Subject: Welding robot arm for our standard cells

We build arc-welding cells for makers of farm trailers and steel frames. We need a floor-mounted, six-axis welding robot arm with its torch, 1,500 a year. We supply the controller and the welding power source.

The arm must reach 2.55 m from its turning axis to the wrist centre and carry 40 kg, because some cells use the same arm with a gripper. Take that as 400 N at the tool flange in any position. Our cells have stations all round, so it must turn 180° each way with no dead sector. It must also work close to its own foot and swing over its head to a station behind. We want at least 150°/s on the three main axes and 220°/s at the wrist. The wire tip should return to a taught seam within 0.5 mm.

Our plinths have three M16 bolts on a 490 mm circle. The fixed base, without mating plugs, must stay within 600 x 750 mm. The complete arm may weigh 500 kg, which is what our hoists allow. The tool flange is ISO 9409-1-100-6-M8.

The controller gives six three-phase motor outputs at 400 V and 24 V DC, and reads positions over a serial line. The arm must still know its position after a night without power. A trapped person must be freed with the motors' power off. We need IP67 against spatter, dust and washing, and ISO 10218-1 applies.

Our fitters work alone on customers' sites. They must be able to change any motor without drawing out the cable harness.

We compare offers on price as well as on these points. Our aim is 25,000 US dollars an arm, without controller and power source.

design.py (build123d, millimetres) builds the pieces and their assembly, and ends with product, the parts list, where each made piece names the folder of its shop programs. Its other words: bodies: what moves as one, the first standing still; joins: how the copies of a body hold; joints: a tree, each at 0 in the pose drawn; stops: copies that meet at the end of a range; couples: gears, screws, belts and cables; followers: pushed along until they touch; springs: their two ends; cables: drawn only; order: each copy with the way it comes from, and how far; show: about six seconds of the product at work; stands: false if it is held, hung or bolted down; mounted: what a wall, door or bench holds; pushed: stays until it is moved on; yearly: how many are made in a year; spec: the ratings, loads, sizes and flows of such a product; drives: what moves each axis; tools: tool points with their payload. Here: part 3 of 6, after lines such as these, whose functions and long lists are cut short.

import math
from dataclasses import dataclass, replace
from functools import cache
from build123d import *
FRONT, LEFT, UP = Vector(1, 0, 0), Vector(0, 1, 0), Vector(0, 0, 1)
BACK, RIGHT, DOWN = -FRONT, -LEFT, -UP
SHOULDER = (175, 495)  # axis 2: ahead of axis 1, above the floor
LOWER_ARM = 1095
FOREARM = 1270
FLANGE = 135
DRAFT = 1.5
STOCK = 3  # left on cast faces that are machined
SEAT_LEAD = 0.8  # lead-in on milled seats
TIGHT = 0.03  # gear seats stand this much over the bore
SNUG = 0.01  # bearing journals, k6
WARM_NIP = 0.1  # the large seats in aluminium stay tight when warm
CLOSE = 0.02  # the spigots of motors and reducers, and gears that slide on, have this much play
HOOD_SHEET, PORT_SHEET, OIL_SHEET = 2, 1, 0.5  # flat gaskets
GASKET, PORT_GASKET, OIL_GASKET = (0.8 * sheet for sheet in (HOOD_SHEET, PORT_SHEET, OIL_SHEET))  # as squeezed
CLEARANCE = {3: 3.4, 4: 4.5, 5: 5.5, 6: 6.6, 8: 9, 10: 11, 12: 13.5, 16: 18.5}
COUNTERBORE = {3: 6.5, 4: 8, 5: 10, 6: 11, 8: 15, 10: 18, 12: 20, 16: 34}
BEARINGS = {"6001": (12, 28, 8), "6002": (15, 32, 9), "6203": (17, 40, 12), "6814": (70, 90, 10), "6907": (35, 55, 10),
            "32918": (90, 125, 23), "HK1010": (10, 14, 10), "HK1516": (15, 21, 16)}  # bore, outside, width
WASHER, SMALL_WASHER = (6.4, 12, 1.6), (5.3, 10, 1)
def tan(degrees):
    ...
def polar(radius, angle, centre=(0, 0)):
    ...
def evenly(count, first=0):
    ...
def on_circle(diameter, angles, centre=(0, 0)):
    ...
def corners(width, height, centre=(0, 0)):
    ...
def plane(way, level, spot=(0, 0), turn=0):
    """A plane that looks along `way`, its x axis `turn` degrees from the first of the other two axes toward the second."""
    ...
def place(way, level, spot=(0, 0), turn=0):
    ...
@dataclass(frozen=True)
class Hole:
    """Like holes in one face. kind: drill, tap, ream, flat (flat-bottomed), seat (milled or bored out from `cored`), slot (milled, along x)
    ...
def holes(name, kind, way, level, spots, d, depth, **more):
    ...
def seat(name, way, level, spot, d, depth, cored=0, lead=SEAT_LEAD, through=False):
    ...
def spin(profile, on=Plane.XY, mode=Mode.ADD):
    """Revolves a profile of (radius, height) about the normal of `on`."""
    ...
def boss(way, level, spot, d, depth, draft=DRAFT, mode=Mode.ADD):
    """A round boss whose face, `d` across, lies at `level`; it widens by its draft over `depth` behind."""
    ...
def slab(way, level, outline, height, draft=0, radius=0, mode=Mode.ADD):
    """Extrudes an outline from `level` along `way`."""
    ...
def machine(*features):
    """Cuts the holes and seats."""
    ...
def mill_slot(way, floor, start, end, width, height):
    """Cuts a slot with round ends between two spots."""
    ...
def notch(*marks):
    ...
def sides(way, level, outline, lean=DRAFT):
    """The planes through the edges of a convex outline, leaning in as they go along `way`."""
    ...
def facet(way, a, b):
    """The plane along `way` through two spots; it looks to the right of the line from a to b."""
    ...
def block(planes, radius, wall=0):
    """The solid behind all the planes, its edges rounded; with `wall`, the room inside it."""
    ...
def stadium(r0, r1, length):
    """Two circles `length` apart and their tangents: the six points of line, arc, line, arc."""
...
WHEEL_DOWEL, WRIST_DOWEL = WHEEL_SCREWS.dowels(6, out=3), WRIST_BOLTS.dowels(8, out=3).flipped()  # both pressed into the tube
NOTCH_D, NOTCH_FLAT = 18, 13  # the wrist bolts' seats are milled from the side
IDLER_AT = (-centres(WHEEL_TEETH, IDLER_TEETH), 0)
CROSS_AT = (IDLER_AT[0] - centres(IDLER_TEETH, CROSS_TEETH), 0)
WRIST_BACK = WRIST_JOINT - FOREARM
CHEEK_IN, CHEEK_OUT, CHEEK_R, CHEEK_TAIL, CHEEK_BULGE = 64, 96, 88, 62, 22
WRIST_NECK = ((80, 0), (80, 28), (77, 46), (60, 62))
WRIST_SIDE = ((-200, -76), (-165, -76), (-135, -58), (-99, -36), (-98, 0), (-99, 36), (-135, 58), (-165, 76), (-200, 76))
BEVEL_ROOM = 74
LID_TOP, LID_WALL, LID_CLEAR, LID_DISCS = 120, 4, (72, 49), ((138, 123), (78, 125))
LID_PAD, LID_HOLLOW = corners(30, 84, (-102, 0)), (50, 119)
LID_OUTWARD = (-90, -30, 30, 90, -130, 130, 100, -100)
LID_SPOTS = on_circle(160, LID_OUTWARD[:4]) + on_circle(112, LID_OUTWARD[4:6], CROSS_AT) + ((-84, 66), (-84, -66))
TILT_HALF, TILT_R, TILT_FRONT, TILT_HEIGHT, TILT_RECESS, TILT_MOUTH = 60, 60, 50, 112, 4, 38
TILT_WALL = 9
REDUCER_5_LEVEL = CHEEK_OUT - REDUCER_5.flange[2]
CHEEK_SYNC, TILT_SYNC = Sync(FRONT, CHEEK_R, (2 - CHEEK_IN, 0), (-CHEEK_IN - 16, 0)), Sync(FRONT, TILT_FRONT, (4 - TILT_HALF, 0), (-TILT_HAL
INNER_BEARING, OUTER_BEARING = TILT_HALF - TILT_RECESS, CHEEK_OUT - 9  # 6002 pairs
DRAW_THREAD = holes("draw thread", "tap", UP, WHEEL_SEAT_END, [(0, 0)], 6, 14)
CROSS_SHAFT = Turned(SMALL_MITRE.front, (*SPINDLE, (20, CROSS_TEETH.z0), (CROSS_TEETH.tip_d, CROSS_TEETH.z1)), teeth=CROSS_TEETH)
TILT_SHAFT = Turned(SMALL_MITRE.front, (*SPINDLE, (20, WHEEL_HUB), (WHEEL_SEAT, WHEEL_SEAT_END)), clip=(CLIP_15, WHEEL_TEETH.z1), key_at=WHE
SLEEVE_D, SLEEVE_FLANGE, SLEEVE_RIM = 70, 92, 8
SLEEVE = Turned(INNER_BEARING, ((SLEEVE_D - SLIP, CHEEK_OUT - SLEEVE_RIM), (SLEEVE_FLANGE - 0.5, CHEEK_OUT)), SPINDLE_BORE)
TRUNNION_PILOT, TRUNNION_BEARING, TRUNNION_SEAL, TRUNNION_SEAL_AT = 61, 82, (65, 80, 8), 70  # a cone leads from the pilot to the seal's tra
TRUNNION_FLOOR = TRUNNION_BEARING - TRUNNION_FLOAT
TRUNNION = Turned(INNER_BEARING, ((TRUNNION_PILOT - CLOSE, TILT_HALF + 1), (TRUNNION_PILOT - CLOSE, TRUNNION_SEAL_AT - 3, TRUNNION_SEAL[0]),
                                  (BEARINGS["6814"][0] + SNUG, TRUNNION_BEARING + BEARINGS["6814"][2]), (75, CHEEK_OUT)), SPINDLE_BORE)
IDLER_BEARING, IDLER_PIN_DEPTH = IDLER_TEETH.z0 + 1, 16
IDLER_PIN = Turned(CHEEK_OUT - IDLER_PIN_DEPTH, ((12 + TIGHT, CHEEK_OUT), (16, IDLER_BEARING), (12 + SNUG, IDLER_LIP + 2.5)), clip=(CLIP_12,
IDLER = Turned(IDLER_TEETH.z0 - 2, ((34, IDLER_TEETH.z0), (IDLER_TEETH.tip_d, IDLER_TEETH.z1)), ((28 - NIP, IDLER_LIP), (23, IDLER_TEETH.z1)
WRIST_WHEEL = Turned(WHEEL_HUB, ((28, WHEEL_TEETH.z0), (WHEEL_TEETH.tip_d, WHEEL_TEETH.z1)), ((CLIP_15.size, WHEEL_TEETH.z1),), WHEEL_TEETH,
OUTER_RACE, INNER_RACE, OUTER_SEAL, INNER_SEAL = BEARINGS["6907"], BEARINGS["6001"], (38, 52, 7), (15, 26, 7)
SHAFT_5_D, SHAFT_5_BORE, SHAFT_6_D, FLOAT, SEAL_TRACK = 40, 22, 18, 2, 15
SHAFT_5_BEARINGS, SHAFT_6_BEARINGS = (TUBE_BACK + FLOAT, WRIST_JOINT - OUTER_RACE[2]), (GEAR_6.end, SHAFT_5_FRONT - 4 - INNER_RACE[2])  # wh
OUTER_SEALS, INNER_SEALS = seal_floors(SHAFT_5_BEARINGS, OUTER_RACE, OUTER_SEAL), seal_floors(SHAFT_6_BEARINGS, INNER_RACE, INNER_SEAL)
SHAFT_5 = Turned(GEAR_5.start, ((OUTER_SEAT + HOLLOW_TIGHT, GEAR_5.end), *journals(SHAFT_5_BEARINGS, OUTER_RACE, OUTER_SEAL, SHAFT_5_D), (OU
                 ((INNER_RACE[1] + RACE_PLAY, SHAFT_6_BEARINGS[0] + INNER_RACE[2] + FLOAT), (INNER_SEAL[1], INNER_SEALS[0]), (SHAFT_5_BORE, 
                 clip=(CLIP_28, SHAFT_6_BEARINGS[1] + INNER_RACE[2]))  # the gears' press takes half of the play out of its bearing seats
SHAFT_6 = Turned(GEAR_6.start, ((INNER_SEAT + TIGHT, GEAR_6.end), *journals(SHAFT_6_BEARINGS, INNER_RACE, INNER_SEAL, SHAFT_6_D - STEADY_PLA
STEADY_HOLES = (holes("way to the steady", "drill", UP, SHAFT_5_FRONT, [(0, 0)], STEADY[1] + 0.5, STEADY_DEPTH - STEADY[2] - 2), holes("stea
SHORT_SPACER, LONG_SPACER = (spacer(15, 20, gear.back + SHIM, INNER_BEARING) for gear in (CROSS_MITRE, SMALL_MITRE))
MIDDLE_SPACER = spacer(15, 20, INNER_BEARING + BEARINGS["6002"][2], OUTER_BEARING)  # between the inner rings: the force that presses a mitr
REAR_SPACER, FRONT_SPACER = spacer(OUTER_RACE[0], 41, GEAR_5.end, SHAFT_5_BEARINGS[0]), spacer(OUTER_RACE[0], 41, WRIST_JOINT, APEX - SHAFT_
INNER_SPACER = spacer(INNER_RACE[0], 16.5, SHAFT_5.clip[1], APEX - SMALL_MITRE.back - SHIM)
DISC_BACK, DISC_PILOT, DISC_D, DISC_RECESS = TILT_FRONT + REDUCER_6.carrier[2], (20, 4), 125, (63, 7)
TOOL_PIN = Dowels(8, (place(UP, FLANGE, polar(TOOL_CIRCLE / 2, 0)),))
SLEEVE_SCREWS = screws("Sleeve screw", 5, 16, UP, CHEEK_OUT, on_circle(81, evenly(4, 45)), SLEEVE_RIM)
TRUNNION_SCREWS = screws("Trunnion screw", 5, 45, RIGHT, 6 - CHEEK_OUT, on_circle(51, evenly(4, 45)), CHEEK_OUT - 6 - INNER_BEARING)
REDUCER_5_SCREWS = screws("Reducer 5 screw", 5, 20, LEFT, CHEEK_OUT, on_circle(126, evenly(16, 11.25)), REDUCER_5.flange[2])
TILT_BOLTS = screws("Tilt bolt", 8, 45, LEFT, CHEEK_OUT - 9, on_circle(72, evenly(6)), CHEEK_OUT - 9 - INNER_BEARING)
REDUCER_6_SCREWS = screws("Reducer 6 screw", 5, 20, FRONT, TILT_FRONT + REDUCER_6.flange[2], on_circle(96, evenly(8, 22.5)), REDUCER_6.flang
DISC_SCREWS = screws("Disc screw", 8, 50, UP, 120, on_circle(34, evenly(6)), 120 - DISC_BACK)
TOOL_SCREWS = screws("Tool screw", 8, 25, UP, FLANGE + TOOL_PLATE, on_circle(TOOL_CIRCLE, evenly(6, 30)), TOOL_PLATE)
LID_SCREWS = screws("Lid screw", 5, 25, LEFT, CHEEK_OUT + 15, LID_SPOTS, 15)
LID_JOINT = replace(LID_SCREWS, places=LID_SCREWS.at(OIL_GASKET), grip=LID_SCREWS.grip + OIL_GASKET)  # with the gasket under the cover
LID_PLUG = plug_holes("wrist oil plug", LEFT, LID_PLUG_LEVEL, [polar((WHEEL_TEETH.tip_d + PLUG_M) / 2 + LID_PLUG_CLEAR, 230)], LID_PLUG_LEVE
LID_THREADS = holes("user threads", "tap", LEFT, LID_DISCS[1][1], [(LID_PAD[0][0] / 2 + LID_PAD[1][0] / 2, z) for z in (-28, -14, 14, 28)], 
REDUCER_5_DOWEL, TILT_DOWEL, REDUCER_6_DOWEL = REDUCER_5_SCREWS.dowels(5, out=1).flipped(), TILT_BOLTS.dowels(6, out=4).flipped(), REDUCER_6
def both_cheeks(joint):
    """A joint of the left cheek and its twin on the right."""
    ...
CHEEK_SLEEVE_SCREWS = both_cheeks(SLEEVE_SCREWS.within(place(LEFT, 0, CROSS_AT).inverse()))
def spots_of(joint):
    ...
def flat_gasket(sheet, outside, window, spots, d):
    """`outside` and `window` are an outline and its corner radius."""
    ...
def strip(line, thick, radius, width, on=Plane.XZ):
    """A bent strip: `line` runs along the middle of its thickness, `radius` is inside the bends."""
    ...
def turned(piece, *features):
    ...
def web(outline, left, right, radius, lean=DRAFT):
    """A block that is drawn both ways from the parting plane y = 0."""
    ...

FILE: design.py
@cache
def frame_skin():
    face = REDUCER_2_LEVEL - STOCK
    with BuildPart() as drum:
        spin([(0, face), (DRUM_R - 1.5, face), (DRUM_R, 0), (DRUM_R - 1, 34), (DRUM_R - 10, DRUM_HALF + 2), (156, DRUM_HALF + 4), (150, 62), (138, 64), (132, MOTOR_2_LEVEL), (0, MOTOR_2_LEVEL)], plane(LEFT, 0, SHOULDER))
        fillet(drum.edges().filter_by(GeomType.CIRCLE).filter_by_position(Axis.Y, 1, MOTOR_2_LEVEL - 1), 5)
    with BuildPart() as eye:
        add(web(EYE_SIDE, EYE_WIDTH / 2, -EYE_WIDTH / 2, 5, 3))
        for way in (LEFT, RIGHT):
            slab(way, 0, EYE_HOLE, EYE_WIDTH, -3, 7, Mode.SUBTRACT)
    with BuildPart() as skin:
        spin([(0, COLLAR_LEVEL), *COLLAR])
        fillet(skin.edges().filter_by(GeomType.CIRCLE).filter_by_position(Axis.Z, 280, 310), 10)
        add(web(POCKET_SIDE, POCKET_WIDTH / 2, -POCKET_WIDTH / 2, 12).split(plane(UP, MOTOR_1_LEVEL), Keep.BOTTOM))
        add(web(WEB_SIDE, DRUM_HALF - 2, 2 - DRUM_HALF, 12))
        add(drum.part)
        add(web(LUG_SIDE, 20, LUG_LEVEL, 6))
        add(block([*sides(RIGHT, 0, SKIRT_SIDE, 2), plane(LEFT, 0), plane(RIGHT, SKIRT_LEVEL), facet(FRONT, (LUG_LEVEL + 4, 348), (SKIRT_LEVEL - 4, 312))], 8))
        for way, height in ((LEFT, CABLE_BOX_LEVEL), (RIGHT, 30)):
            slab(way, 0, CABLE_BOX, height, 1.2, 5)
        for spot in RIM_LUGS:
            slab(LEFT, 0, corners(*RIM_LUG, spot), RIM_LUG_LEVEL, 2, 4)
        add(eye.part)
        add(web(MARK_SIDE, MARK_WIDTH / 2, -MARK_WIDTH / 2, 3, 3))
        add(web(FRAME_LOCK_SIDE, *FRAME_LOCK_LEVELS, 6))
        add(web(TIE_SIDE, TIE_EDGE[1][1], -TIE_EDGE[1][1], 2).split(facet(UP, *TIE_EDGE[::-1]), Keep.BOTTOM).split(facet(UP, *[(x, -y) for x, y in TIE_EDGE]), Keep.BOTTOM))
        boss(DOWN, STOP_PIN_LEVEL, STOP_PIN_AT, STOP_PIN_BOSS, 40, 0)
        for feature, d, depth, draft in ((COLLAR_PLUG_SEAT, 30, 20, 5), (POCKET_PLUG_SEAT, 30, 20, 5), (FRAME_BOSSES, 26, 60, 2)):
            for p in feature.places:
                boss(LEFT, p.position.Y, (p.position.X, p.position.Z), d, depth, draft)
        for p in COLLAR_CLAMP_SCREWS.places:
            boss(RIGHT, COLLAR_CLAMP_LEVEL, (p.position.X, p.position.Z), CLAMP_BOSS, 60 if p.position.Z > COLLAR[1][1] else 25, 3)
        boss(RIGHT, face - 60, SHOULDER, REDUCER_2.flange[0] + 8, 60, -3, Mode.SUBTRACT)
    return skin.part


@cache
def frame_room():
    pilot_1, pilot_2 = REDUCER_1.case[0] / 2 - STOCK, REDUCER_2.case[0] / 2 - STOCK
    with BuildPart() as room:
        spin([(0, COLLAR_LEVEL - STOCK - 1), (pilot_1, COLLAR_LEVEL - STOCK - 1), (pilot_1, COLLAR_LEVEL + PILOT - 2), (pilot_1 + 6, COLLAR_LEVEL + PILOT - 2), (pilot_1 + 6, 228), (146, 244), (146, 280), (GEAR_ROOM / 2 - 6, GEAR_ROOF),
              (GUIDE_D / 2 + 3, GEAR_ROOF), (GUIDE_D / 2 + 3, CABLE_ROOM[0][1] + 6), (0, CABLE_ROOM[0][1] + 6)])
        spin([(0, GEAR_FLOOR), (PINION_ROOM / 2, GEAR_FLOOR), (PINION_ROOM / 2, MOTOR_1_LEVEL + STOCK + 1), (0, MOTOR_1_LEVEL + STOCK + 1)], plane(UP, 0, MOTOR_1_AT))
        slab(LEFT, -30, CABLE_ROOM, 30 + CABLE_BOX_LEVEL + STOCK + 1, radius=7)
        spigot = LARGE_MOTOR.spigot / 2 - STOCK
        spin([(0, REDUCER_2_LEVEL - STOCK - 1), (pilot_2, REDUCER_2_LEVEL - STOCK - 1), (pilot_2, REDUCER_2_LEVEL + PILOT - 2), (pilot_2 + 6, REDUCER_2_LEVEL + PILOT - 2), (pilot_2 + 6, -12), (DRUM_R - DRUM_WALL, 2), (DRUM_R - DRUM_WALL, 26),
              (124, MOTOR_2_LEVEL - MOTOR_2_WALL), (spigot, MOTOR_2_LEVEL - MOTOR_2_WALL), (spigot, MOTOR_2_LEVEL + STOCK + 1), (0, MOTOR_2_LEVEL + STOCK + 1)], plane(LEFT, 0, SHOULDER))
        for p in MOTOR_2_SCREWS.places:
            boss(RIGHT, MOTOR_2_LEVEL - 28, (p.position.X, p.position.Z), 24, 10, 15, Mode.SUBTRACT)
    return room.part


FRAME_HOLES = (
    seat("reducer 1 seat", DOWN, COLLAR_LEVEL, (0, 0), REDUCER_1.case[0], PILOT, REDUCER_1.case[0] - 2 * STOCK),
    seat("guide seal seat", DOWN, GEAR_ROOF, (0, 0), GUIDE_SEAL[1], GUIDE_SEAL[2], GUIDE_D + 6),
    COLLAR_BOLTS.tapped(), COLLAR_DOWEL.slotted(),
    seat("stop pin socket", DOWN, STOP_PIN_LEVEL, STOP_PIN_AT, STOP_PIN_D, STOP_PIN_FLOOR - STOP_PIN_LEVEL), holes("stop pin thread", "tap", DOWN, STOP_PIN_FLOOR, [STOP_PIN_AT], STOP_PIN_M, STOP_PIN.end - STOP_PIN_FLOOR + 3),
    seat("motor 1 seat", UP, MOTOR_1_LEVEL, MOTOR_1_AT, MEDIUM_MOTOR.spigot, SPIGOT_HEIGHT + 1, PINION_ROOM), MOTOR_1_SCREWS.tapped(),
    seat("reducer 2 face", RIGHT, REDUCER_2_LEVEL - STOCK, SHOULDER, REDUCER_2.flange[0] + 2, STOCK, REDUCER_2.case[0] - 2 * STOCK, 0),
    seat("reducer 2 seat", RIGHT, REDUCER_2_LEVEL, SHOULDER, REDUCER_2.case[0], PILOT, REDUCER_2.case[0] - 2 * STOCK),
    SHOULDER_BOLTS.tapped(), SHOULDER_DOWEL.slotted(), COLLAR_CLAMP_SCREWS.tapped(),
    seat("motor 2 seat", RIGHT, MOTOR_2_LEVEL - MOTOR_2_WALL, SHOULDER, LARGE_MOTOR.spigot, MOTOR_2_WALL + STOCK, LARGE_MOTOR.spigot - 2 * STOCK, 0, True),  # cut in line with the reducer's
    holes("motor 2 seat", "lead", LEFT, MOTOR_2_LEVEL, [SHOULDER], LARGE_MOTOR.spigot, 2 * SEAT_LEAD, lead=SEAT_LEAD),
    MOTOR_2_SCREWS.tapped(), CABLE_PLATE_SCREWS.tapped(), SHOULDER_PLUGS, COLLAR_PLUG_SEAT, POCKET_PLUG_SEAT, COLLAR_PLUG, POCKET_PLUG, FRAME_BOSSES,
    holes("axis 2 lock hole", "drill", RIGHT, FRAME_LOCK_LEVELS[1], [FRAME_LOCK_AT], LOCK_HOLE, FRAME_LOCK_LEVELS[0] - FRAME_LOCK_LEVELS[1], through=True),
)


@cache
def make_frame():
    with BuildPart() as frame:
        add(frame_skin())
        add(frame_room(), mode=Mode.SUBTRACT)
        machine(*FRAME_HOLES)
        notch(*FRAME_SYNCS)
    return frame.part


@cache
def make_centre_gear():
    return turned(CENTRE_GEAR, CENTRE_SCREWS.clear())


@cache
def make_axis_1_pinion():
    return turned(PINION_1)


@cache
def make_limit_pin():
    return turned(LIMIT_PIN)


@cache
def make_stop_pin():
    with BuildPart() as pin:
        turn(STOP_PIN)
        for side in (1, -1):
            slab(UP, STOP_PIN.start, corners(10, 50, (side * (STOP_PIN_FLATS / 2 + 5), 0)), STOP_PIN_FLAT_LENGTH, mode=Mode.SUBTRACT)
    return pin.part


CABLE_PLATE_AT = place(RIGHT, CABLE_PLATE_LEVEL)
CABLE_PLATE_HOLES = (FRAME_GLAND_SCREWS.tapped().within(CABLE_PLATE_AT), CABLE_PLATE_SCREWS.clear(CABLE_PLATE_THICK).within(CABLE_PLATE_AT),
                     holes("gland thread", "tap", DOWN, 0, [SMALL_GLAND_AT], SMALL_GLAND_M, CABLE_PLATE_THICK, through=True, fine=1.5))


@cache
def cable_plate_outline():
    with BuildSketch() as outline:
        Polygon(*CABLE_PLATE, align=None)
        fillet(outline.vertices(), 6)
        with Locations(BIG_GLAND_AT):
            Circle(GLAND_HOLE / 2, mode=Mode.SUBTRACT)
    return outline.sketch


@cache
def make_cable_plate():
    with BuildPart() as plate:
        extrude(cable_plate_outline(), CABLE_PLATE_THICK)
        machine(*CABLE_PLATE_HOLES)
    return plate.part


@cache
def make_plate_gasket():
    return flat_gasket(OIL_SHEET, (CABLE_PLATE, 6), (CABLE_ROOM, 7), spots_of(CABLE_PLATE_SCREWS.within(CABLE_PLATE_AT)), CLEARANCE[CABLE_PLATE_SCREWS.m])


# ================================================================ lower arm
def arm_body(wall):
    """The octagonal beam with its round ends, or with a wall the room in it."""
    sections = []
    for k, (y0, y1, inset) in enumerate(ARM_LEVELS):
        shift, inset = wall * (1, 0.4, 0, -0.1, -1)[k], inset + wall * (0.4, 1, 1, 1, 1)[k]
        sections.append(stadium_face([(x, y0 + shift + (y1 - y0) * z / LOWER_ARM, z) for z, x in stadium(ARM_R0 - inset, ARM_R1 - inset, LOWER_ARM)]))
    with BuildPart() as body:
        loft(sections, ruled=True)
        fillet([e for e in body.edges() if e.length > 100 and e.center().Y < ARM_PARTING - 5], ARM_EDGE - wall)
    return body.part


def horseshoe(end, level, height, width, first, last, circle, mode):
    """A groove with round ends about one end's axis, from `level` outward, between two angles from the arm's middle line."""
    sections = []
    for y, wider in ((level, 0), (level - height, 2 * height * tan(2))):
        with BuildSketch(plane(RIGHT, y, end.centre), mode=Mode.PRIVATE) as section:
            SlotArc(Edge.make_three_point_arc(*[polar(circle / 2, end.inward + a) for a in (first, (first + last) / 2, last)]), width + wider)
        sections.append(section.sketch)
    loft(sections, mode=mode)


def horseshoes(end):
    first, last = end.outer_angles[0], end.outer_angles[-1]
    return [(first, 360 - first)] if last == 180 else [(first, last + 6), (354 - last, 360 - first)]


@cache
def arm_skin():
    with BuildPart() as skin:
        add(arm_body(0))
        for end in ARM_ENDS:
            spin([(0, end.face - STOCK), (end.relief, end.face - STOCK), (end.relief + 12, end.face + 70), (0, end.face + 70)], plane(LEFT, 0, end.centre), Mode.SUBTRACT)
            boss(LEFT, end.face, end.centre, end.face_d, 12, 5)
            for spot in end.dampers:
                boss(LEFT, end.damper_level, spot, DAMPER_D, 9, 5)
            boss(LEFT, end.damper_level, end.sync.start, SYNC_BOSS, 9, 5)
            for first, last in horseshoes(end):
                horseshoe(end, end.face - end.grip - 2, 120, end.groove, first, last, end.circle, Mode.SUBTRACT)
            first = end.outer_angles[0] + 25
            horseshoe(end, end.rim, 70, 56, first, 360 - first, end.circle + 50, Mode.SUBTRACT)
        for level, spot in (*ARM_BOSSES, *[(p.position.Y + CLAMP_THICK, (p.position.X, p.position.Z)) for p in ARM_CLAMP_SCREWS.places]):
            boss(RIGHT, level, spot, CLAMP_BOSS, 19, 5)
    return skin.part


def arm_window(end, level, height, draft=0):
    with BuildSketch(plane(RIGHT, level, end.window_at)) as oval:
        Ellipse(end.window[1] / 2, end.window[2] / 2)
    extrude(oval.sketch, height, taper=draft)


@cache
def arm_room():
    with BuildPart() as room:
        add(arm_body(ARM_WALL))
        for end in ARM_ENDS:
            floor, step, wall = end.face - end.grip - 2, end.face - STOCK - ARM_WALL - 2, end.circle / 2 + 20
            spin([(0, floor), (wall, floor), (wall + 40, step), (end.relief + 10, step), (end.relief + 70, end.face + 70), (0, end.face + 70)], plane(LEFT, 0, end.centre), Mode.SUBTRACT)
            first = end.outer_angles[0] + 12
            horseshoe(end, end.face, 140, 90, first + 8, 352 - first, end.circle - end.groove - 2 * ARM_WALL + 88, Mode.SUBTRACT)
            for first, last in horseshoes(end):
                horseshoe(end, end.face, 140, end.groove + 2 * ARM_WALL, first, last, end.circle, Mode.SUBTRACT)
            boss(LEFT, end.face + STOCK + 1, end.centre, end.pilot - 2 * STOCK, end.grip + 12, 0)
            arm_window(end, floor - 20, 75)
            for spot in end.dampers:
                boss(RIGHT, end.damper_level - 24, spot, 30, 20, 15, Mode.SUBTRACT)
            boss(RIGHT, end.damper_level - LOCK_DEPTH - ARM_WALL, end.sync.start, LOCK_HOLE + 2 * ARM_WALL, LOCK_DEPTH, 5, Mode.SUBTRACT)
    return room.part


def arm_holes(end):
    return (seat("reducer pilot", LEFT, end.face, end.centre, end.pilot, 8, end.pilot - 2 * STOCK), end.bolts.sunk(2), end.bolts.clear(), end.dowel.slotted(),
            holes("damper seats", "seat", LEFT, end.damper_level, end.dampers, *DAMPER_SPIGOT), end.damper_screws.tapped(),
            seat("lock pin bore", LEFT, end.damper_level, end.sync.start, LOCK_HOLE, LOCK_DEPTH))


ARM_JIG_HOLES = (ARM_CLAMP_SCREWS.tapped(), Hole("user threads", "tap", tuple(place(RIGHT, y, spot) for y, spot in ARM_BOSSES), 8, 10),
                 holes("sight hole", "drill", RIGHT, ARM_LEVELS[0][1], [UPPER_END.centre], 16, ARM_WALL + 1, through=True),
                 holes("core hole", "drill", FRONT, CAP_LEVEL, [CAP_AT], CAP_HOLE, ARM_WALL + 3, through=True))
ARM_HOLES = (*arm_holes(LOWER_END), *arm_holes(UPPER_END), *ARM_JIG_HOLES)


@cache
def make_lower_arm():
    with BuildPart() as arm:
        add(arm_skin())
        add(arm_room(), mode=Mode.SUBTRACT)
        machine(*ARM_HOLES)
        notch(*[end.sync for end in ARM_ENDS])
    return arm.part


# ================================================================ elbow
def elbow_shell(wall):
    """The elbow's outside, housing and motor cover in one, or with a wall the room in it."""
    right = [facet(UP, *RIGHT_WALL), facet(UP, *REAR_BEVEL)]
    upper = [*sides(LEFT, ELBOW_PARTING, UPPER_SIDE)[:3], sides(LEFT, ELBOW_PARTING, UPPER_SIDE, ELBOW_CROWN)[3], *sides(LEFT, ELBOW_PARTING, UPPER_SIDE)[4:], *sides(RIGHT, ELBOW_PARTING, UPPER_SIDE),
             *[p.offset(-4) for p in (sides(LEFT, ELBOW_LEFT - LEFT_BEVEL, UPPER_SIDE, 45)[k] for k in (0, 1, 2))], facet(FRONT, GEAR_CASE[4], GEAR_CASE[5]), facet(FRONT, *TOP_BEVEL), plane(LEFT, ELBOW_LEFT)]
    lower = [sides(LEFT, ELBOW_PARTING, LOWER_SIDE)[0], *sides(LEFT, ELBOW_PARTING, LOWER_SIDE, ELBOW_CROWN + 1)[1:3], *sides(LEFT, ELBOW_PARTING, LOWER_SIDE)[3:], *sides(RIGHT, ELBOW_PARTING, LOWER_SIDE), plane(LEFT, ELBOW_LEFT)]
    with BuildPart() as shell:
        add(block(upper + right, ELBOW_EDGE, wall).split(plane(FRONT, MOTOR_WALL + MOTOR_WALL_THICK + 5), Keep.BOTTOM))
        add(block(lower + right, ELBOW_EDGE, wall))
    return shell.part


def bulge(wall):
    """The motor cover's swelling over the axis 3 motor."""
    top = sides(LEFT, ELBOW_LEFT, BULGE_SIDE, 40)[4]
    return block([*sides(LEFT, 160, BULGE_SIDE, 5)[:4], sides(LEFT, 160, BULGE_SIDE, 0)[4].offset(10), top, facet(UP, *BULGE_FRONT), plane(LEFT, BULGE_LEFT), plane(RIGHT, 150)], 20, wall)


def gear_case(wall, back, front):
    """The part of the housing that holds the gears."""
    planes = [facet(FRONT, a, b) for a, b in zip(GEAR_CASE[:4], GEAR_CASE[1:])] + [facet(FRONT, *GEAR_CASE[4:6]), facet(FRONT, *TOP_BEVEL), facet(UP, *RIGHT_WALL)]
    planes[1:2] = [sides(way, ELBOW_PARTING, corners(1000, 600, (0, GEAR_CASE[1][1] + 300)))[0] for way in (LEFT, RIGHT)]
    planes += [sides(LEFT, ELBOW_PARTING, UPPER_SIDE, ELBOW_CROWN)[3], sides(RIGHT, ELBOW_PARTING, UPPER_SIDE)[3], plane(BACK, back - 40), plane(FRONT, front + 40)]
    return block(planes, ELBOW_EDGE, wall).split(plane(BACK, back), Keep.BOTTOM).split(plane(FRONT, front), Keep.BOTTOM)


@cache
def elbow_skin():
    with BuildPart() as skin:
        add(elbow_shell(0))
        boss(RIGHT, REDUCER_3_LEVEL - STOCK, (0, 0), HUB_3_D, 45)
        split(bisect_by=SEAM, keep=Keep.BOTTOM)
        add(gear_case(0, MOTOR_WALL + MOTOR_WALL_THICK + 5, GEAR_FACE))
        slab(RIGHT, ELBOW_PARTING, LUG_3, ELBOW_PARTING - LUG_3_LEVEL, 1.1, 5)
        slab(RIGHT, ELBOW_PARTING, SYNC_LUG, ELBOW_PARTING - SYNC_LUG_LEVEL, 1.1, 3)
        slab(RIGHT, ELBOW_PARTING, ELBOW_LOCK_SIDE, ELBOW_PARTING - SYNC_LUG_LEVEL, 1.1, 5)
        boss(RIGHT, REDUCER_3_LEVEL - STOCK - 50, (0, 0), HUB_3_D + 16, 50, -10, Mode.SUBTRACT)
        for p in (*BRACKET_SCREWS.at(-BRACKET_THICK), *WALL_THREAD.places):
            boss(RIGHT, p.position.Y, (p.position.X, p.position.Z), 24, 10, 5)
        for x, z in WALL_RIBS:
            wall = RIGHT_WALL[0][1] + (x - RIGHT_WALL[0][0]) * (RIGHT_WALL[1][1] - RIGHT_WALL[0][1]) / (RIGHT_WALL[1][0] - RIGHT_WALL[0][0])
            add(block([*sides(RIGHT, wall, corners(*WALL_RIB[:2], (x, z)), 25), plane(RIGHT, wall - WALL_RIB[2]), facet(UP, *RIGHT_WALL[::-1]).offset(5)], 3))
        for spot in SIDE_BOSSES:
            boss(LEFT, SIDE_BOSS_LEVEL, spot, SIDE_BOSS_D, 12, 5)
        for way, level, spot, width in ((UP, RAIL_LEVEL, RAIL_POST, 26), (FRONT, ELBOW_GLAND_LEVEL, ELBOW_GLAND_AT, GLAND_D + 4)):
            add(drawn_pad(way, level, spot, width))
    return skin.part


def drawn_pad(way, level, spot, width):
    """A pad on a face of the elbow that runs along the pull; it reaches back to the parting."""
    along = 1 if way == UP else 0
    across, end = spot[1 - along], spot[along] + width / 2
    face = corners(*((width, 40) if way == UP else (40, width)), (across, level - 10) if way == UP else (level - 10, across))
    solid = block([*sides(LEFT, end, face), plane(LEFT, end), plane(RIGHT, ELBOW_PARTING - 8)], 4)
    return solid.split(plane(way, level), Keep.BOTTOM).split(plane(-way, level - (18, 26)[way == FRONT]), Keep.BOTTOM)


@cache
def elbow_room():
    wall_front = MOTOR_WALL + MOTOR_WALL_THICK
    with BuildPart() as motors:
        add(elbow_shell(ELBOW_WALL))
        split(bisect_by=SEAM.offset(STOCK + 1), keep=Keep.BOTTOM)
        slab(FRONT, MOTOR_WALL - STOCK, corners(600, 400, (0, GEAR_CASE[1][1] + 200)), 100, mode=Mode.SUBTRACT)
        boss(LEFT, MOTOR_3_LEVEL + STOCK, (0, 0), POT_D - 16, 30, 25, Mode.SUBTRACT)
        boss(LEFT, MOTOR_3_LEVEL - 20, (0, 0), HUB_3_D - 4, 70, 0, Mode.SUBTRACT)
        boss(LEFT, REDUCER_3_LEVEL - STOCK + ELBOW_WALL, (0, 0), HUB_3_D + 2 * ELBOW_WALL, 40, 10, Mode.SUBTRACT)
        slab(RIGHT, HUB_WEB_LEVEL, HUB_WEB, HUB_WEB_LEVEL - RIGHT_WALL[1][1], -DRAFT, mode=Mode.SUBTRACT)
        for p in COVER_SCREWS.at(-WASHER[2]):
            spin([(0, 5), (11, 5), (11, -LIP_DEPTH - 6), (0, -LIP_DEPTH - 10)], Plane(p), Mode.SUBTRACT)
        for p in (*BRACKET_SCREWS.at(-BRACKET_THICK), *WALL_THREAD.places):
            boss(LEFT, p.position.Y + 24, (p.position.X, p.position.Z), 20, 20, 10, Mode.SUBTRACT)
        for p in HUB_PLUG_PLACES:
            slab(RIGHT, HUB_PLUG_Y + HUB_PLUG_BOSS / 2, corners(2 * (abs(p.position.X) - OIL_WAY_END), HUB_PLUG_BOSS + 10, (p.position.X, p.position.Z + math.copysign(5, p.position.Z))), 50, -DRAFT, mode=Mode.SUBTRACT)
    with BuildPart() as gears:
        add(gear_case(ELBOW_WALL, wall_front, GEAR_FACE + STOCK + 1))
        for spot in (*[(p.position.Y, p.position.Z) for p in GEAR_COVER_SCREWS.places], *DOWEL_SPOTS):
            boss(FRONT, GEAR_FACE + 10, spot, 22, 90, 0, Mode.SUBTRACT)
        for spot in SIDE_BOSSES:
            boss(RIGHT, SIDE_BOSS_LEVEL - 22, spot, 22, 20, 10, Mode.SUBTRACT)
        for p in WRIST_MOTOR_SCREWS.places:
            boss(FRONT, wall_front + 4, (p.position.Y, p.position.Z), 12, 6, 15, Mode.SUBTRACT)
    with BuildPart() as room:
        add([motors.part, gears.part])
        for spot in WRIST_MOTORS_AT:
            boss(FRONT, wall_front + 1, spot, SMALL_MOTOR.spigot - 2 * STOCK, MOTOR_WALL_THICK + STOCK + 2, 0)
        pilot, floor, spigot = REDUCER_3.case[0] / 2 - STOCK, MOTOR_3_LEVEL - POT_WALL, MEDIUM_MOTOR.spigot / 2 - STOCK
        spin([(0, REDUCER_3_LEVEL - STOCK - 1), (pilot, REDUCER_3_LEVEL - STOCK - 1), (pilot, REDUCER_3_LEVEL + PILOT - 2), (pilot + 4, REDUCER_3_LEVEL + PILOT - 2), (OIL_RING, REDUCER_3_LEVEL + PILOT + 2), (OIL_RING, floor - 10), (OIL_RING - 10, floor),
              (spigot, floor), (spigot, MOTOR_3_LEVEL + STOCK + 1), (0, MOTOR_3_LEVEL + STOCK + 1)], plane(LEFT, 0))
        for p in MOTOR_3_SCREWS.places:
            boss(RIGHT, MOTOR_3_LEVEL - POT_BOSS[1], (p.position.X, p.position.Z), POT_BOSS[0], POT_BOSS[1] - POT_WALL + 1, 5, Mode.SUBTRACT)
    return room.part

def from_behind(hole):
    """The same through holes, entered from their other end."""
    return replace(hole, places=tuple(p * Pos(0, 0, -hole.depth) * Rot(180, 0, 0) for p in hole.places))


MOTOR_4_FACE, FACE_MILL = (93, 104), 50  # narrow, so that it spares a cover screw's thread
MOTOR_FACES = (holes("wrist motor faces", "face", BACK, MOTOR_WALL - STOCK, WRIST_MOTORS_AT[1:], 116, STOCK, cored=SMALL_MOTOR.spigot - 2 * STOCK),
               holes("motor 3 face", "face", LEFT, MOTOR_3_LEVEL + STOCK, [(0, 0)], 178, STOCK, cored=MEDIUM_MOTOR.spigot - 2 * STOCK))
MOTOR_LEADS = (holes("wrist motor seats", "lead", BACK, MOTOR_WALL, WRIST_MOTORS_AT, SMALL_MOTOR.spigot, 2 * SEAT_LEAD, lead=SEAT_LEAD),
               holes("motor 3 seat", "lead", LEFT, MOTOR_3_LEVEL, [(0, 0)], MEDIUM_MOTOR.spigot, 2 * SEAT_LEAD, lead=SEAT_LEAD))
SIDE_THREADS = holes("user threads", "tap", LEFT, SIDE_BOSS_LEVEL, SIDE_BOSSES, 8, 12)
ELBOW_HOLES = (
    seat("reducer 3 face", RIGHT, REDUCER_3_LEVEL - STOCK, (0, 0), REDUCER_3.flange[0] + 2, STOCK, REDUCER_3.case[0] - 2 * STOCK, 0),
    seat("reducer 3 seat", RIGHT, REDUCER_3_LEVEL, (0, 0), REDUCER_3.case[0], PILOT, REDUCER_3.case[0] - 2 * STOCK),
    seat("motor 3 seat", RIGHT, MOTOR_3_LEVEL - POT_WALL, (0, 0), MEDIUM_MOTOR.spigot, POT_WALL + STOCK, MEDIUM_MOTOR.spigot - 2 * STOCK, 0, True),
    ELBOW_BOLTS.tapped(), ELBOW_DOWEL.slotted(), MOTOR_3_SCREWS.tapped(), *OIL_WAYS, ELBOW_PLUGS, BRACKET_SCREWS.tapped(), WALL_THREAD,
    holes("wrist motor seats", "seat", FRONT, MOTOR_WALL + MOTOR_WALL_THICK, WRIST_MOTORS_AT, SMALL_MOTOR.spigot, MOTOR_WALL_THICK + STOCK, through=True, cored=SMALL_MOTOR.spigot - 2 * STOCK),
    WRIST_MOTOR_SCREWS.tapped(), JUNCTION_SCREWS.tapped(), GEAR_COVER_SCREWS.tapped(),
    GEAR_COVER_DOWELS.pressed(), ELBOW_GLAND_SCREWS.tapped(),
    holes("gland hole", "flat", FRONT, ELBOW_GLAND_LEVEL, [ELBOW_GLAND_AT], GLAND_HOLE, 30, through=True), COVER_SCREWS.tapped(), RAIL_SCREW.tapped(), SIDE_THREADS, *MOTOR_FACES, *MOTOR_LEADS,
    holes("axis 3 lock hole", "drill", RIGHT, SYNC_LUG_LEVEL, [ELBOW_LOCK_AT], LOCK_HOLE, ELBOW_PARTING - SYNC_LUG_LEVEL, through=True),
)


@cache
def make_elbow_housing():
    with BuildPart() as housing:
        add(elbow_skin())
        add(elbow_room(), mode=Mode.SUBTRACT)
        slab(BACK, MOTOR_WALL, corners(*MOTOR_4_FACE, WRIST_MOTORS_AT[0]), 5 * STOCK, radius=FACE_MILL / 2, mode=Mode.SUBTRACT)
        machine(*ELBOW_HOLES)
        notch(ELBOW_SYNC)
    return housing.part


SEAM_SCREWS = replace(COVER_SCREWS, places=COVER_SCREWS.at(-WASHER[2])).within(SEAM.location)  # under their washers


@cache
def cover_body(wall):
    """The motor cover's outside, or with a wall the room in it; the seam is z = 0, and the cover lies on its gasket."""
    with BuildPart() as body:
        add([SEAM.to_local_coords(elbow_shell(wall)), SEAM.to_local_coords(bulge(wall))])
        split(bisect_by=Plane.XY.offset(GASKET - bool(wall)), keep=Keep.TOP)
        for p in SEAM_SCREWS.places:
            floor, r = -COVER_WALL - 2 if wall else 0, COVER_POCKET / 2 + wall
            spin([(0, floor), (r, floor), (r + 300 * tan(DRAFT), 300), (0, 300)], Plane(p), Mode.SUBTRACT)
    return body.part


@cache
def make_motor_cover():
    with BuildPart() as cover:
        add(cover_body(0))
        add(cover_body(COVER_WALL), mode=Mode.SUBTRACT)
        machine(Hole("sleeve holes", "drill", SEAM_SCREWS.places, LIMITER[1] - TIGHT, COVER_WALL, True))
    return cover.part


@cache
def cover_gasket_outline():
    """The motor cover's rim in the plane of the seam, a little wider inward."""
    def cut(wall):
        level = Plane.XY.offset(GASKET + 0.01)
        return level.to_local_coords((cover_body(wall) & Face.make_rect(2000, 2000, level)).faces().sort_by(SortBy.AREA)[-1])
    rim, opening = cut(0), cut(COVER_WALL + 2.5)
    with BuildSketch() as outline:
        add([rim])
        add([opening], mode=Mode.SUBTRACT)
        with Locations(*spots_of(SEAM_SCREWS)):
            Circle(LIMITER[1] / 2 + 0.2, mode=Mode.SUBTRACT)
    return outline.sketch


@cache
def make_cover_gasket():
    with BuildPart() as gasket:
        extrude(cover_gasket_outline(), HOOD_SHEET, dir=UP)
    return gasket.part


def gear_cover_body(wall):
    bevels = [p for k, p in enumerate(sides(FRONT, GEAR_COVER_FRONT - GEAR_COVER_BEVEL, GEAR_CASE, 42)) if k in (2, 3, 4, 5, 6)]
    solid = block([*sides(FRONT, GEAR_FACE, GEAR_CASE, 2), *bevels, plane(FRONT, GEAR_COVER_FRONT), plane(BACK, GEAR_FACE - 40)], ELBOW_EDGE, wall)
    return solid.split(plane(BACK, GEAR_FACE - (STOCK + 1) * bool(wall)), Keep.BOTTOM)


@cache
def gear_cover_skin():
    with BuildPart() as skin:
        add(gear_cover_body(0))
        spin([(0, GEAR_COVER_FRONT - 10), (NOSE_R0 + 9, GEAR_COVER_FRONT - 10), (NOSE_R0 + 8, GEAR_COVER_FRONT + 4), (NOSE_R0 - 1, GEAR_COVER_FRONT + 14), (NOSE_R1, NOSE_FRONT), (0, NOSE_FRONT)], plane(FRONT, 0, AXIS_4))
        slab(BACK, NOSE_FRONT, NOSE_LUG, NOSE_FRONT - GEAR_COVER_FRONT, -DRAFT, 3)
        for p in GEAR_COVER_SCREWS.places:
            outward = math.degrees(math.atan2(p.position.Z - GEAR_CASE_MIDDLE[1], p.position.Y - GEAR_CASE_MIDDLE[0]))
            with BuildSketch(plane(FRONT, p.position.X + 2, (p.position.Y, p.position.Z), outward)) as scallop:
                SlotCenterPoint((20, 0), (0, 0), 19)
            extrude(scallop.sketch, 60, taper=-DRAFT, mode=Mode.SUBTRACT)
    return skin.part


@cache
def gear_cover_room():
    with BuildPart() as room:
        add(gear_cover_body(ELBOW_WALL))
        for spot, d in (*[((p.position.Y, p.position.Z), 34) for p in GEAR_COVER_SCREWS.places], *[(s, 20) for s in DOWEL_SPOTS]):
            boss(BACK, GEAR_FACE - 10, spot, d, 90, 1, Mode.SUBTRACT)
        boss(BACK, TUBE_BEARINGS[0], AXIS_4, 148, 30, 10, Mode.SUBTRACT)
        for spot, d in ((CAGE_AT, CAGE_D + 14), *[((p.position.Y, p.position.Z), 14) for p in CAGE_SCREWS.places]):
            boss(BACK, CAGE_FACE - STOCK, spot, d, 30, 3, Mode.SUBTRACT)
        boss(BACK, GEAR_FACE - 10, WRIST_MOTORS_AT[0], TIP_BOSS, 80, 2, Mode.SUBTRACT)
        boss(FRONT, GEAR_COVER_FRONT - ELBOW_WALL, CAGE_AT, CAGE_D - 2 * STOCK, GEAR_COVER_FRONT - CAGE_BACK, 0)
        for p in GEAR_PLUGS.places:
            boss(BACK, p.position.X - GEAR_PLUGS.depth, (p.position.Y, p.position.Z), 28, 10, 10, Mode.SUBTRACT)
        boss(FRONT, WHEEL_4_TEETH.z1 + 3, AXIS_4, WHEEL_4_TEETH.tip_d + 6, WHEEL_4_TEETH.z1 + 3 - GEAR_FACE + STOCK + 1, 0)
        boss(FRONT, NOSE_FRONT + STOCK + 1, AXIS_4, NOSE_BORE, NOSE_FRONT - CAGE_FACE + STOCK + 1, 0)
    return room.part


GEAR_COVER_HOLES = (
    seat("rear bearing seat", BACK, TUBE_BEARINGS[0], AXIS_4, BEARINGS["32918"][1] - WARM_NIP, 23, NOSE_BORE),
    seat("cage face", BACK, CAGE_FACE - STOCK, CAGE_AT, CAGE_FLANGE + 4, STOCK, CAGE_D - 2 * STOCK, 0),
    seat("cage seat", BACK, CAGE_FACE, CAGE_AT, CAGE_D, CAGE_END - CAGE_FACE + 1, CAGE_D - 2 * STOCK), CAGE_SCREWS.tapped(),
    COVER_CENTRE_PIN.slid(), COVER_CLOCK_PIN.slotted(), holes("pinion bearing seat", "ream", BACK, GEAR_FACE, WRIST_MOTORS_AT[:1], TIP_NEEDLES[1] - TIGHT, TIP_NEEDLES_AT + TIP_NEEDLES[2] - GEAR_FACE),
    holes("room for the pinion's screw", "drill", BACK, GEAR_FACE, WRIST_MOTORS_AT[:1], *TIP_ROOM),
    seat("seal seat", FRONT, NOSE_FRONT, AXIS_4, TUBE_SEAL[1], TUBE_SEAL[2], NOSE_BORE),
    seat("front bearing seat", FRONT, NOSE_FRONT - TUBE_SEAL[2], AXIS_4, BEARINGS["32918"][1] - WARM_NIP, NOSE_FRONT - TUBE_SEAL[2] - TUBE_BEARINGS[1], NOSE_BORE),
    GEAR_COVER_SCREWS.sunk(2), GEAR_COVER_SCREWS.clear(), plug_seats(GEAR_PLUGS, SAND_SKIM), GEAR_PLUGS,
)


@cache
def make_gear_cover():
    with BuildPart() as cover:
        add(gear_cover_skin())
        add(gear_cover_room(), mode=Mode.SUBTRACT)
        machine(*GEAR_COVER_HOLES)
        notch(NOSE_SYNC)
    return cover.part


BRACKET_MIDDLE = BRACKET_LEVEL - BRACKET_THICK / 2
BRACKET_RISE = RAIL_LEVEL + BRACKET_THICK / 2 - BRACKET_KNEE
BRACKET_LINE = ((BRACKET_MIDDLE, BRACKET_FOOT), (BRACKET_MIDDLE, BRACKET_KNEE), (BRACKET_MIDDLE + BRACKET_RISE, BRACKET_KNEE + BRACKET_RISE), (RAIL_LEFT, BRACKET_KNEE + BRACKET_RISE))
RAIL_RIGHT = -54
RAIL = ((BRACKET_X, RAIL_RIGHT), (RAIL_FRONT, RAIL_RIGHT), (RAIL_FRONT, RAIL_WING[1]), RAIL_WING, (RAIL_WING[0] - 40, RAIL_LEFT), (BRACKET_X, RAIL_LEFT))
RAIL_HOLES = (HOLDER_SCREWS.tapped(BRACKET_THICK), BUFFER_SCREWS.tapped(BRACKET_THICK))


@cache
def make_hose_bracket():
    with BuildPart() as bracket:
        strip(BRACKET_LINE, BRACKET_THICK, BRACKET_THICK, BRACKET_WIDTH, Plane.YZ.offset(BRACKET_X))
        slab(UP, RAIL_LEVEL, RAIL, BRACKET_THICK)
        machine(BRACKET_SCREWS.clear(), RAIL_SCREW.clear(), *RAIL_HOLES)
    return bracket.part


@cache
def make_axis_4_pinion():
    return turned(PINIONS[4], PINION_SCREWS[4].clear())


GEAR_4_HOLES = (holes("holes for the cage's screws", "drill", DOWN, GEAR_4.start, on_circle(CAGE_CIRCLE, evenly(2, 180 / SHAFT_4_TEETH.count)), 14, GEAR_4_TEETH.z1 - GEAR_4_TEETH.z0, through=True),)


@cache
def make_axis_4_gear():
    return turned(GEAR_4, *GEAR_4_HOLES)


@cache
def make_layshaft():
    return turned(LAYSHAFT)


CAGE_SPIGOT = Turned(CAGE_FACE, ((CAGE_D - CLOSE, CAGE_END),))
CAGE_SLOTS = [[(u * CAGE_SLOT[0] / 2, CAGE_THROW + side * CAGE_CIRCLE / 2) for u in (-1, 1)] for side in (1, -1)]


@cache
def make_layshaft_cage():
    with BuildPart() as cage:
        turn(CAGE)
        spin([(CAGE_D, CAGE_FACE), ((CAGE_D - CLOSE) / 2, CAGE_FACE), *CAGE_SPIGOT.line()[2:], (CAGE_D, CAGE_END)], plane(UP, 0, (0, CAGE_THROW)), Mode.SUBTRACT)
        slab(BACK, CAGE_WINDOW, corners(2 * CAGE_D, CAGE_BACK - LAY_SHOULDER, (0, (CAGE_BACK + LAY_SHOULDER) / 2)), CAGE_D, mode=Mode.SUBTRACT)
        for ends in CAGE_SLOTS:
            mill_slot(UP, CAGE_BACK, *ends, CAGE_SLOT[1], CAGE_FACE - CAGE_BACK)
    return cage.part


WHEEL_4_HOLES = tuple(hole.within(place(FRONT, 0)) for hole in (from_behind(WHEEL_SCREWS.clear()), WHEEL_DOWEL.slotted(WHEEL_WEB)))


@cache
def make_axis_4_wheel():
    return turned(WHEEL_4, *WHEEL_4_HOLES)


@cache
def make_axis_5_pinion():
    return turned(PINIONS[5], PINION_SCREWS[5].clear())


@cache
def make_axis_6_pinion():
    return turned(PINIONS[6], PINION_SCREWS[6].clear())


@cache
def make_axis_5_gear():
    return turned(GEAR_5)


@cache
def make_axis_6_gear():
    return turned(GEAR_6)


# ================================================================ forearm
ALONG = plane(FRONT, 0)


def tube_radius(x):
    (r0, x0), (r1, x1) = TUBE_SKIN[4:6]
    return r0 + (r1 - r0) * (x - x0) / (x1 - x0)


def strip_face(way):
    """The plane of the flat strip on one side of the forearm."""
    (x0, x1), side = TUBE_STRIP, sum(way)
    return Plane((x0, side * (tube_radius(x0) + 1), 0), z_dir=(tube_radius(x0) - tube_radius(x1), side * (x1 - x0), 0))


@cache
def tube_skin():
    """The forearm as cast, between its turned ends."""
    with BuildPart() as skin:
        spin([(0, TUBE_COLLAR), *TUBE_SKIN, (0, WRIST_JOINT)], ALONG)
        fillet(skin.edges().filter_by(GeomType.CIRCLE).filter_by_position(Axis.X, TUBE_COLLAR + 1, WRIST_JOINT - 20), 12)
        for way in (LEFT, RIGHT):
            x0, x1 = TUBE_STRIP
            with BuildSketch(plane(way, 0, ((x0 + x1) / 2, 0)), mode=Mode.PRIVATE) as outline:
                SlotOverall(x1 - x0, STRIP_ROOT)
            add(extrude(outline.sketch, 64, taper=6, mode=Mode.PRIVATE).split(strip_face(way), Keep.BOTTOM))
    return skin.part


@cache
def tube_room():
    neck, front = TUBE_NECK / 2, WRIST_JOINT + TUBE_SPIGOT[1]
    with BuildPart() as room:
        spin([(0, TUBE_BACK - STOCK - 1), (neck, TUBE_BACK - STOCK - 1), (neck, 238), (33, 256), (33, 325), (tube_radius(396) - TUBE_WALL, 372), (tube_radius(1000) - TUBE_WALL, 1000), (42, 1016), (neck, 1028), (neck, front + STOCK + 1), (0, front + STOCK + 1)], ALONG)
        add(block([*sides(LEFT, 0, STRIP_CORE, 0), *[strip_face(way).offset(-STRIP_WALL) for way in (LEFT, RIGHT)]], STRIP_FILLET))
    return room.part


TUBE_HOLES = (WHEEL_SCREWS.tapped(), WHEEL_DOWEL.pressed(), from_behind(WRIST_BOLTS.clear()), WRIST_DOWEL.pressed())
NOTCH_X = WRIST_JOINT - WRIST_BOLTS.grip - NOTCH_D / 2
NOTCH_FLOOR, NOTCH_SIDE = WRIST_BOLTS.places[0].position.Y - COUNTERBORE[WRIST_BOLTS.m] / 2, WRIST_BOLTS.places[0].position.Z
NOTCH_WAYS = (UP, LEFT, DOWN, RIGHT)
TUBE_FRONT = Turned(WRIST_JOINT, ((TUBE_SPIGOT[0] - CLOSE, WRIST_JOINT + TUBE_SPIGOT[1]),))
TUBE_BORE = Turned(TUBE_BACK, ((TUBE_SPIGOT[0], TUBE_FRONT.end),), ((OUTER_RACE[1] + CLOSE, SHAFT_5_BEARINGS[0] + OUTER_RACE[2] + FLOAT), (OUTER_SEAL[1], OUTER_SEALS[0]), (TUBE_NECK - 1, OUTER_SEALS[1]),
                                                                    (OUTER_SEAL[1], SHAFT_5_BEARINGS[1]), (OUTER_RACE[1] - SNUG, TUBE_FRONT.end)), clip=(CLIP_55, WRIST_JOINT))


@cache
def make_forearm_tube():
    with BuildPart() as tube:
        add(tube_skin())
        spin([(0, TUBE_BACK), *TUBE_JOURNAL.line()[:-2], (TUBE_SEAL[0] / 2, TUBE_COLLAR), (0, TUBE_COLLAR)], ALONG)
        spin([(0, WRIST_JOINT), (TUBE_FRONT.steps[0][0] / 2, WRIST_JOINT), *TUBE_FRONT.line()[2:], (0, TUBE_FRONT.end)], ALONG)
        add(tube_room(), mode=Mode.SUBTRACT)
        spin([(0, TUBE_BACK), *TUBE_BORE.line(inside=True), (0, TUBE_FRONT.end)], ALONG, Mode.SUBTRACT)
        CLIP_55.cut(TUBE_BORE.clip[1], ALONG)
        machine(*TUBE_HOLES)
        notch(TUBE_SYNC)
        for way in NOTCH_WAYS:
            with BuildSketch(plane(way, sum(way) * NOTCH_FLOOR, (NOTCH_X, 0))) as notches:
                with Locations((0, NOTCH_SIDE), (0, -NOTCH_SIDE)):
                    SlotCenterToCenter(NOTCH_FLAT, NOTCH_D, 90)
            extrude(notches.sketch, TUBE_SKIN[-1][0] - NOTCH_FLOOR, mode=Mode.SUBTRACT)
    return tube.part


@cache
def make_axis_5_shaft():
    return turned(SHAFT_5, *STEADY_HOLES)


@cache
def make_axis_6_shaft():
    return turned(SHAFT_6)


@cache
def make_rear_spacer():
    return turned(REAR_SPACER)


@cache
def make_front_spacer():
    return turned(FRONT_SPACER)


@cache
def make_inner_spacer():
    return turned(INNER_SPACER)


# ================================================================ wrist
def cheek_face(y, inset=0, radii=(CHEEK_R, CHEEK_TAIL)):
    return stadium_face([(-u, y, v) for u, v in stadium(radii[0] - inset, radii[1] - inset, -CROSS_AT[0])])

@cache
def wrist_skin():
    with BuildPart() as gap:
        slab(UP, 0, corners(500, 2 * CHEEK_IN), 140, -DRAFT)
        mirror(about=Plane.XY)
    with BuildPart() as cheeks:
        extrude(cheek_face(-CHEEK_OUT), 2 * CHEEK_OUT, dir=LEFT)
        lobe = [(-u, -CHEEK_OUT, v) for u, v in stadium(CHEEK_R, CHEEK_TAIL - 4, -CROSS_AT[0] - 8)]
        lobe = Solid.extrude(Pos(-3.5, 0, CHEEK_BULGE) * stadium_face(lobe), Vector(0, CHEEK_OUT - CHEEK_IN, 0))
        add(lobe.split(Plane((0, 1 - CHEEK_OUT, 0), z_dir=RIGHT + UP * tan(DRAFT)), Keep.BOTTOM))
        add(gap.part, mode=Mode.SUBTRACT)
    with BuildPart() as skin:
        spin([(0, 0), *WRIST_NECK, (0, WRIST_NECK[-1][1])], plane(FRONT, WRIST_BACK))
        add(block([*sides(LEFT, 0, WRIST_SIDE, 0), *sides(UP, 0, corners(600, 2 * CHEEK_OUT - 16), 4), *sides(DOWN, 0, corners(600, 2 * CHEEK_OUT - 16), 4),
                   *[facet(UP, *pair) for pair in (((WRIST_BACK + 14, -40), (WRIST_BACK + 44, -90)), ((WRIST_BACK + 44, 90), (WRIST_BACK + 14, 40)))]], 10))
        add(cheeks.part)
    return skin.part


@cache
def wrist_room():
    with BuildPart() as room:
        boss(BACK, WRIST_BACK - STOCK - 1, (0, 0), BEVEL_ROOM + 4, CROSS_AT[0] - WRIST_BACK - 14, 0)
        sleeve, out = SLEEVE_D / 2 - STOCK, CHEEK_OUT + STOCK + 1
        spin([(0, -out), (sleeve, -out), (sleeve, -INNER_BEARING), (BEVEL_ROOM / 2, -INNER_BEARING), (BEVEL_ROOM / 2, INNER_BEARING), (sleeve, INNER_BEARING), (sleeve, out), (0, out)], plane(LEFT, 0, CROSS_AT))
        boss(LEFT, out, (0, 0), REDUCER_5.case[0] - 2 * STOCK, out, 0)
        boss(RIGHT, -out, (0, 0), TRUNNION_SEAL[0] + 7, out, 0)
    return room.part


def cheek_holes(way):
    face = sum(way) * CHEEK_OUT
    return (seat("sleeve flange seat", way, face, CROSS_AT, SLEEVE_FLANGE, SLEEVE_RIM, SLEEVE_D - 2 * STOCK, 0),
            seat("sleeve seat", way, face - sum(way) * SLEEVE_RIM, CROSS_AT, SLEEVE_D, CHEEK_OUT - SLEEVE_RIM - INNER_BEARING + 1, SLEEVE_D - 2 * STOCK),
            holes("idler pin hole", "ream", way, face, [IDLER_AT], 12, IDLER_PIN_DEPTH + 1))


WRIST_HOLES = (
    seat("tube pilot", BACK, WRIST_BACK, (0, 0), TUBE_SPIGOT[0], TUBE_SPIGOT[1] + 1, BEVEL_ROOM + 4), *[hole.within(Pos(FOREARM, 0, 0)) for hole in (WRIST_BOLTS.tapped(), WRIST_DOWEL.slotted())],
    seat("reducer 5 flange seat", LEFT, CHEEK_OUT, (0, 0), REDUCER_5.flange[0] + 1, REDUCER_5.flange[2], REDUCER_5.case[0] - 2 * STOCK, 0),
    seat("reducer 5 seat", LEFT, REDUCER_5_LEVEL, (0, 0), REDUCER_5.case[0], REDUCER_5_LEVEL - CHEEK_IN, REDUCER_5.case[0] - 2 * STOCK, through=True),
    seat("trunnion bearing seat", RIGHT, -CHEEK_OUT, (0, 0), BEARINGS["6814"][1] + CLOSE, CHEEK_OUT - TRUNNION_FLOOR, TRUNNION_SEAL[0] + 7),
    seat("trunnion seal seat", RIGHT, -TRUNNION_FLOOR, (0, 0), TRUNNION_SEAL[1], TRUNNION_FLOOR - TRUNNION_SEAL_AT, TRUNNION_SEAL[0] + 7, 0.5),
    *cheek_holes(LEFT), *cheek_holes(RIGHT), REDUCER_5_SCREWS.tapped(), REDUCER_5_DOWEL.slotted(), CHEEK_SLEEVE_SCREWS.tapped(), both_cheeks(LID_JOINT).tapped(),
)


@cache
def make_wrist_housing():
    with BuildPart() as housing:
        add(wrist_skin())
        add(wrist_room(), mode=Mode.SUBTRACT)
        machine(*WRIST_HOLES)
        notch(CHEEK_SYNC)
    return housing.part


@cache
def lid_skin():
    with BuildPart() as skin:
        loft([cheek_face(CHEEK_OUT), cheek_face(LID_TOP, 4)], ruled=True)
        fillet(skin.faces().sort_by(Axis.Y)[-1].edges(), 8)
        for d, level in LID_DISCS:
            boss(LEFT, level, (0, 0), d, 4, 30)
        slab(LEFT, LID_TOP - 1, LID_PAD, LID_DISCS[1][1] - LID_TOP + 1, 15, 10)
    return skin.part


@cache
def lid_room():
    with BuildPart() as room:
        loft([cheek_face(CHEEK_OUT - STOCK, 0, LID_CLEAR), cheek_face(LID_TOP - LID_WALL, 1, LID_CLEAR)], ruled=True)
        fillet(room.faces().sort_by(Axis.Y)[-1].edges(), 2.5)
        boss(LEFT, LID_HOLLOW[1], (0, 0), LID_HOLLOW[0], 4, 45)
    return room.part


LID_HOLES = (LID_SCREWS.clear(), plug_seats(LID_PLUG, DIE_SKIM), LID_PLUG, LID_THREADS)
LID_SEAT = CHEEK_OUT + LID_SCREWS.grip
LID_NOTCHES = [(spot, polar(12, angle, spot)) for spot, angle in zip(LID_SPOTS, LID_OUTWARD)]


@cache
def make_wrist_cover():
    with BuildPart() as lid:
        add(lid_skin())
        add(lid_room(), mode=Mode.SUBTRACT)
        for start, end in LID_NOTCHES:
            mill_slot(LEFT, LID_SEAT, start, end, COUNTERBORE[LID_SCREWS.m], LID_TOP - LID_SEAT + 1)
        machine(*LID_HOLES)
    return lid.part


@cache
def make_wrist_gasket():
    with BuildPart() as gasket:
        for radii, mode in (((CHEEK_R, CHEEK_TAIL), Mode.ADD), (LID_CLEAR, Mode.SUBTRACT)):
            extrude(stadium_face([(-u, v) for u, v in stadium(*radii, -CROSS_AT[0])]), OIL_SHEET, dir=UP, mode=mode)
        machine(holes("screw holes", "drill", UP, OIL_SHEET, LID_SPOTS, CLEARANCE[LID_SCREWS.m], OIL_SHEET, through=True))
    return gasket.part


@cache
def tilt_skin():
    with BuildPart() as skin:
        with BuildSketch(plane(RIGHT, TILT_HALF)) as side:
            Circle(TILT_R)
            with Locations((TILT_FRONT / 2, 0)):
                Rectangle(TILT_FRONT, TILT_HEIGHT)
            split(bisect_by=Plane.YZ.offset(TILT_FRONT), keep=Keep.BOTTOM)
        extrude(amount=2 * TILT_HALF)
    return skin.part


@cache
def tilt_room():
    with BuildPart() as room:
        boss(LEFT, 32, (0, 0), 2 * (TILT_R - TILT_WALL), 66, 0)
        split(bisect_by=plane(FRONT, TILT_FRONT - 16), keep=Keep.BOTTOM)
        fillet(room.edges(), 6)
        boss(FRONT, TILT_FRONT + STOCK + 1, (0, 0), REDUCER_6.case[0] - 2 * STOCK - 8, 30, 0)
        boss(RIGHT, -TILT_HALF - STOCK - 1, (0, 0), TILT_MOUTH, 40, 0)
    return room.part


TILT_HOLES = (
    seat("reducer 6 seat", FRONT, TILT_FRONT, (0, 0), REDUCER_6.case[0], 1 - REDUCER_6.case[1], REDUCER_6.case[0] - 2 * STOCK - 8), REDUCER_6_SCREWS.tapped(), REDUCER_6_DOWEL.slotted(),
    seat("reducer 5 pilot", LEFT, TILT_HALF, (0, 0), REDUCER_5.carrier[0], TILT_RECESS), TILT_BOLTS.tapped(), TILT_DOWEL.slotted(),
    seat("trunnion pilot", RIGHT, -TILT_HALF, (0, 0), TRUNNION_PILOT, TILT_RECESS, TILT_MOUTH), TRUNNION_SCREWS.tapped(),
)


@cache
def make_tilt_body():
    with BuildPart() as body:
        add(tilt_skin())
        add(tilt_room(), mode=Mode.SUBTRACT)
        machine(*TILT_HOLES)
        notch(TILT_SYNC)
    return body.part


@cache
def make_cross_shaft():
    return turned(CROSS_SHAFT)


@cache
def make_tilt_shaft():
    return turned(TILT_SHAFT, DRAW_THREAD)


@cache
def make_short_spacer():
    return turned(SHORT_SPACER)


@cache
def make_long_spacer():
    return turned(LONG_SPACER)


@cache
def make_middle_spacer():
    return turned(MIDDLE_SPACER)


@cache
def make_bearing_sleeve():
    return turned(SLEEVE, SLEEVE_SCREWS.clear())


TRUNNION_HOLES = tuple(h.within(place(RIGHT, 0)) for h in (TRUNNION_SCREWS.sunk(6), TRUNNION_SCREWS.clear()))


@cache
def make_trunnion():
    return turned(TRUNNION, *TRUNNION_HOLES)


@cache
def make_idler_pin():
    return turned(IDLER_PIN)


@cache
def make_idler():
    return turned(IDLER)


@cache
def make_wrist_wheel():
    return turned(WRIST_WHEEL)


DISC_HOLES = (DISC_SCREWS.sunk(FLANGE - DISC_RECESS[1] - 120), DISC_SCREWS.clear(), TOOL_SCREWS.tapped(), TOOL_PIN.pressed())
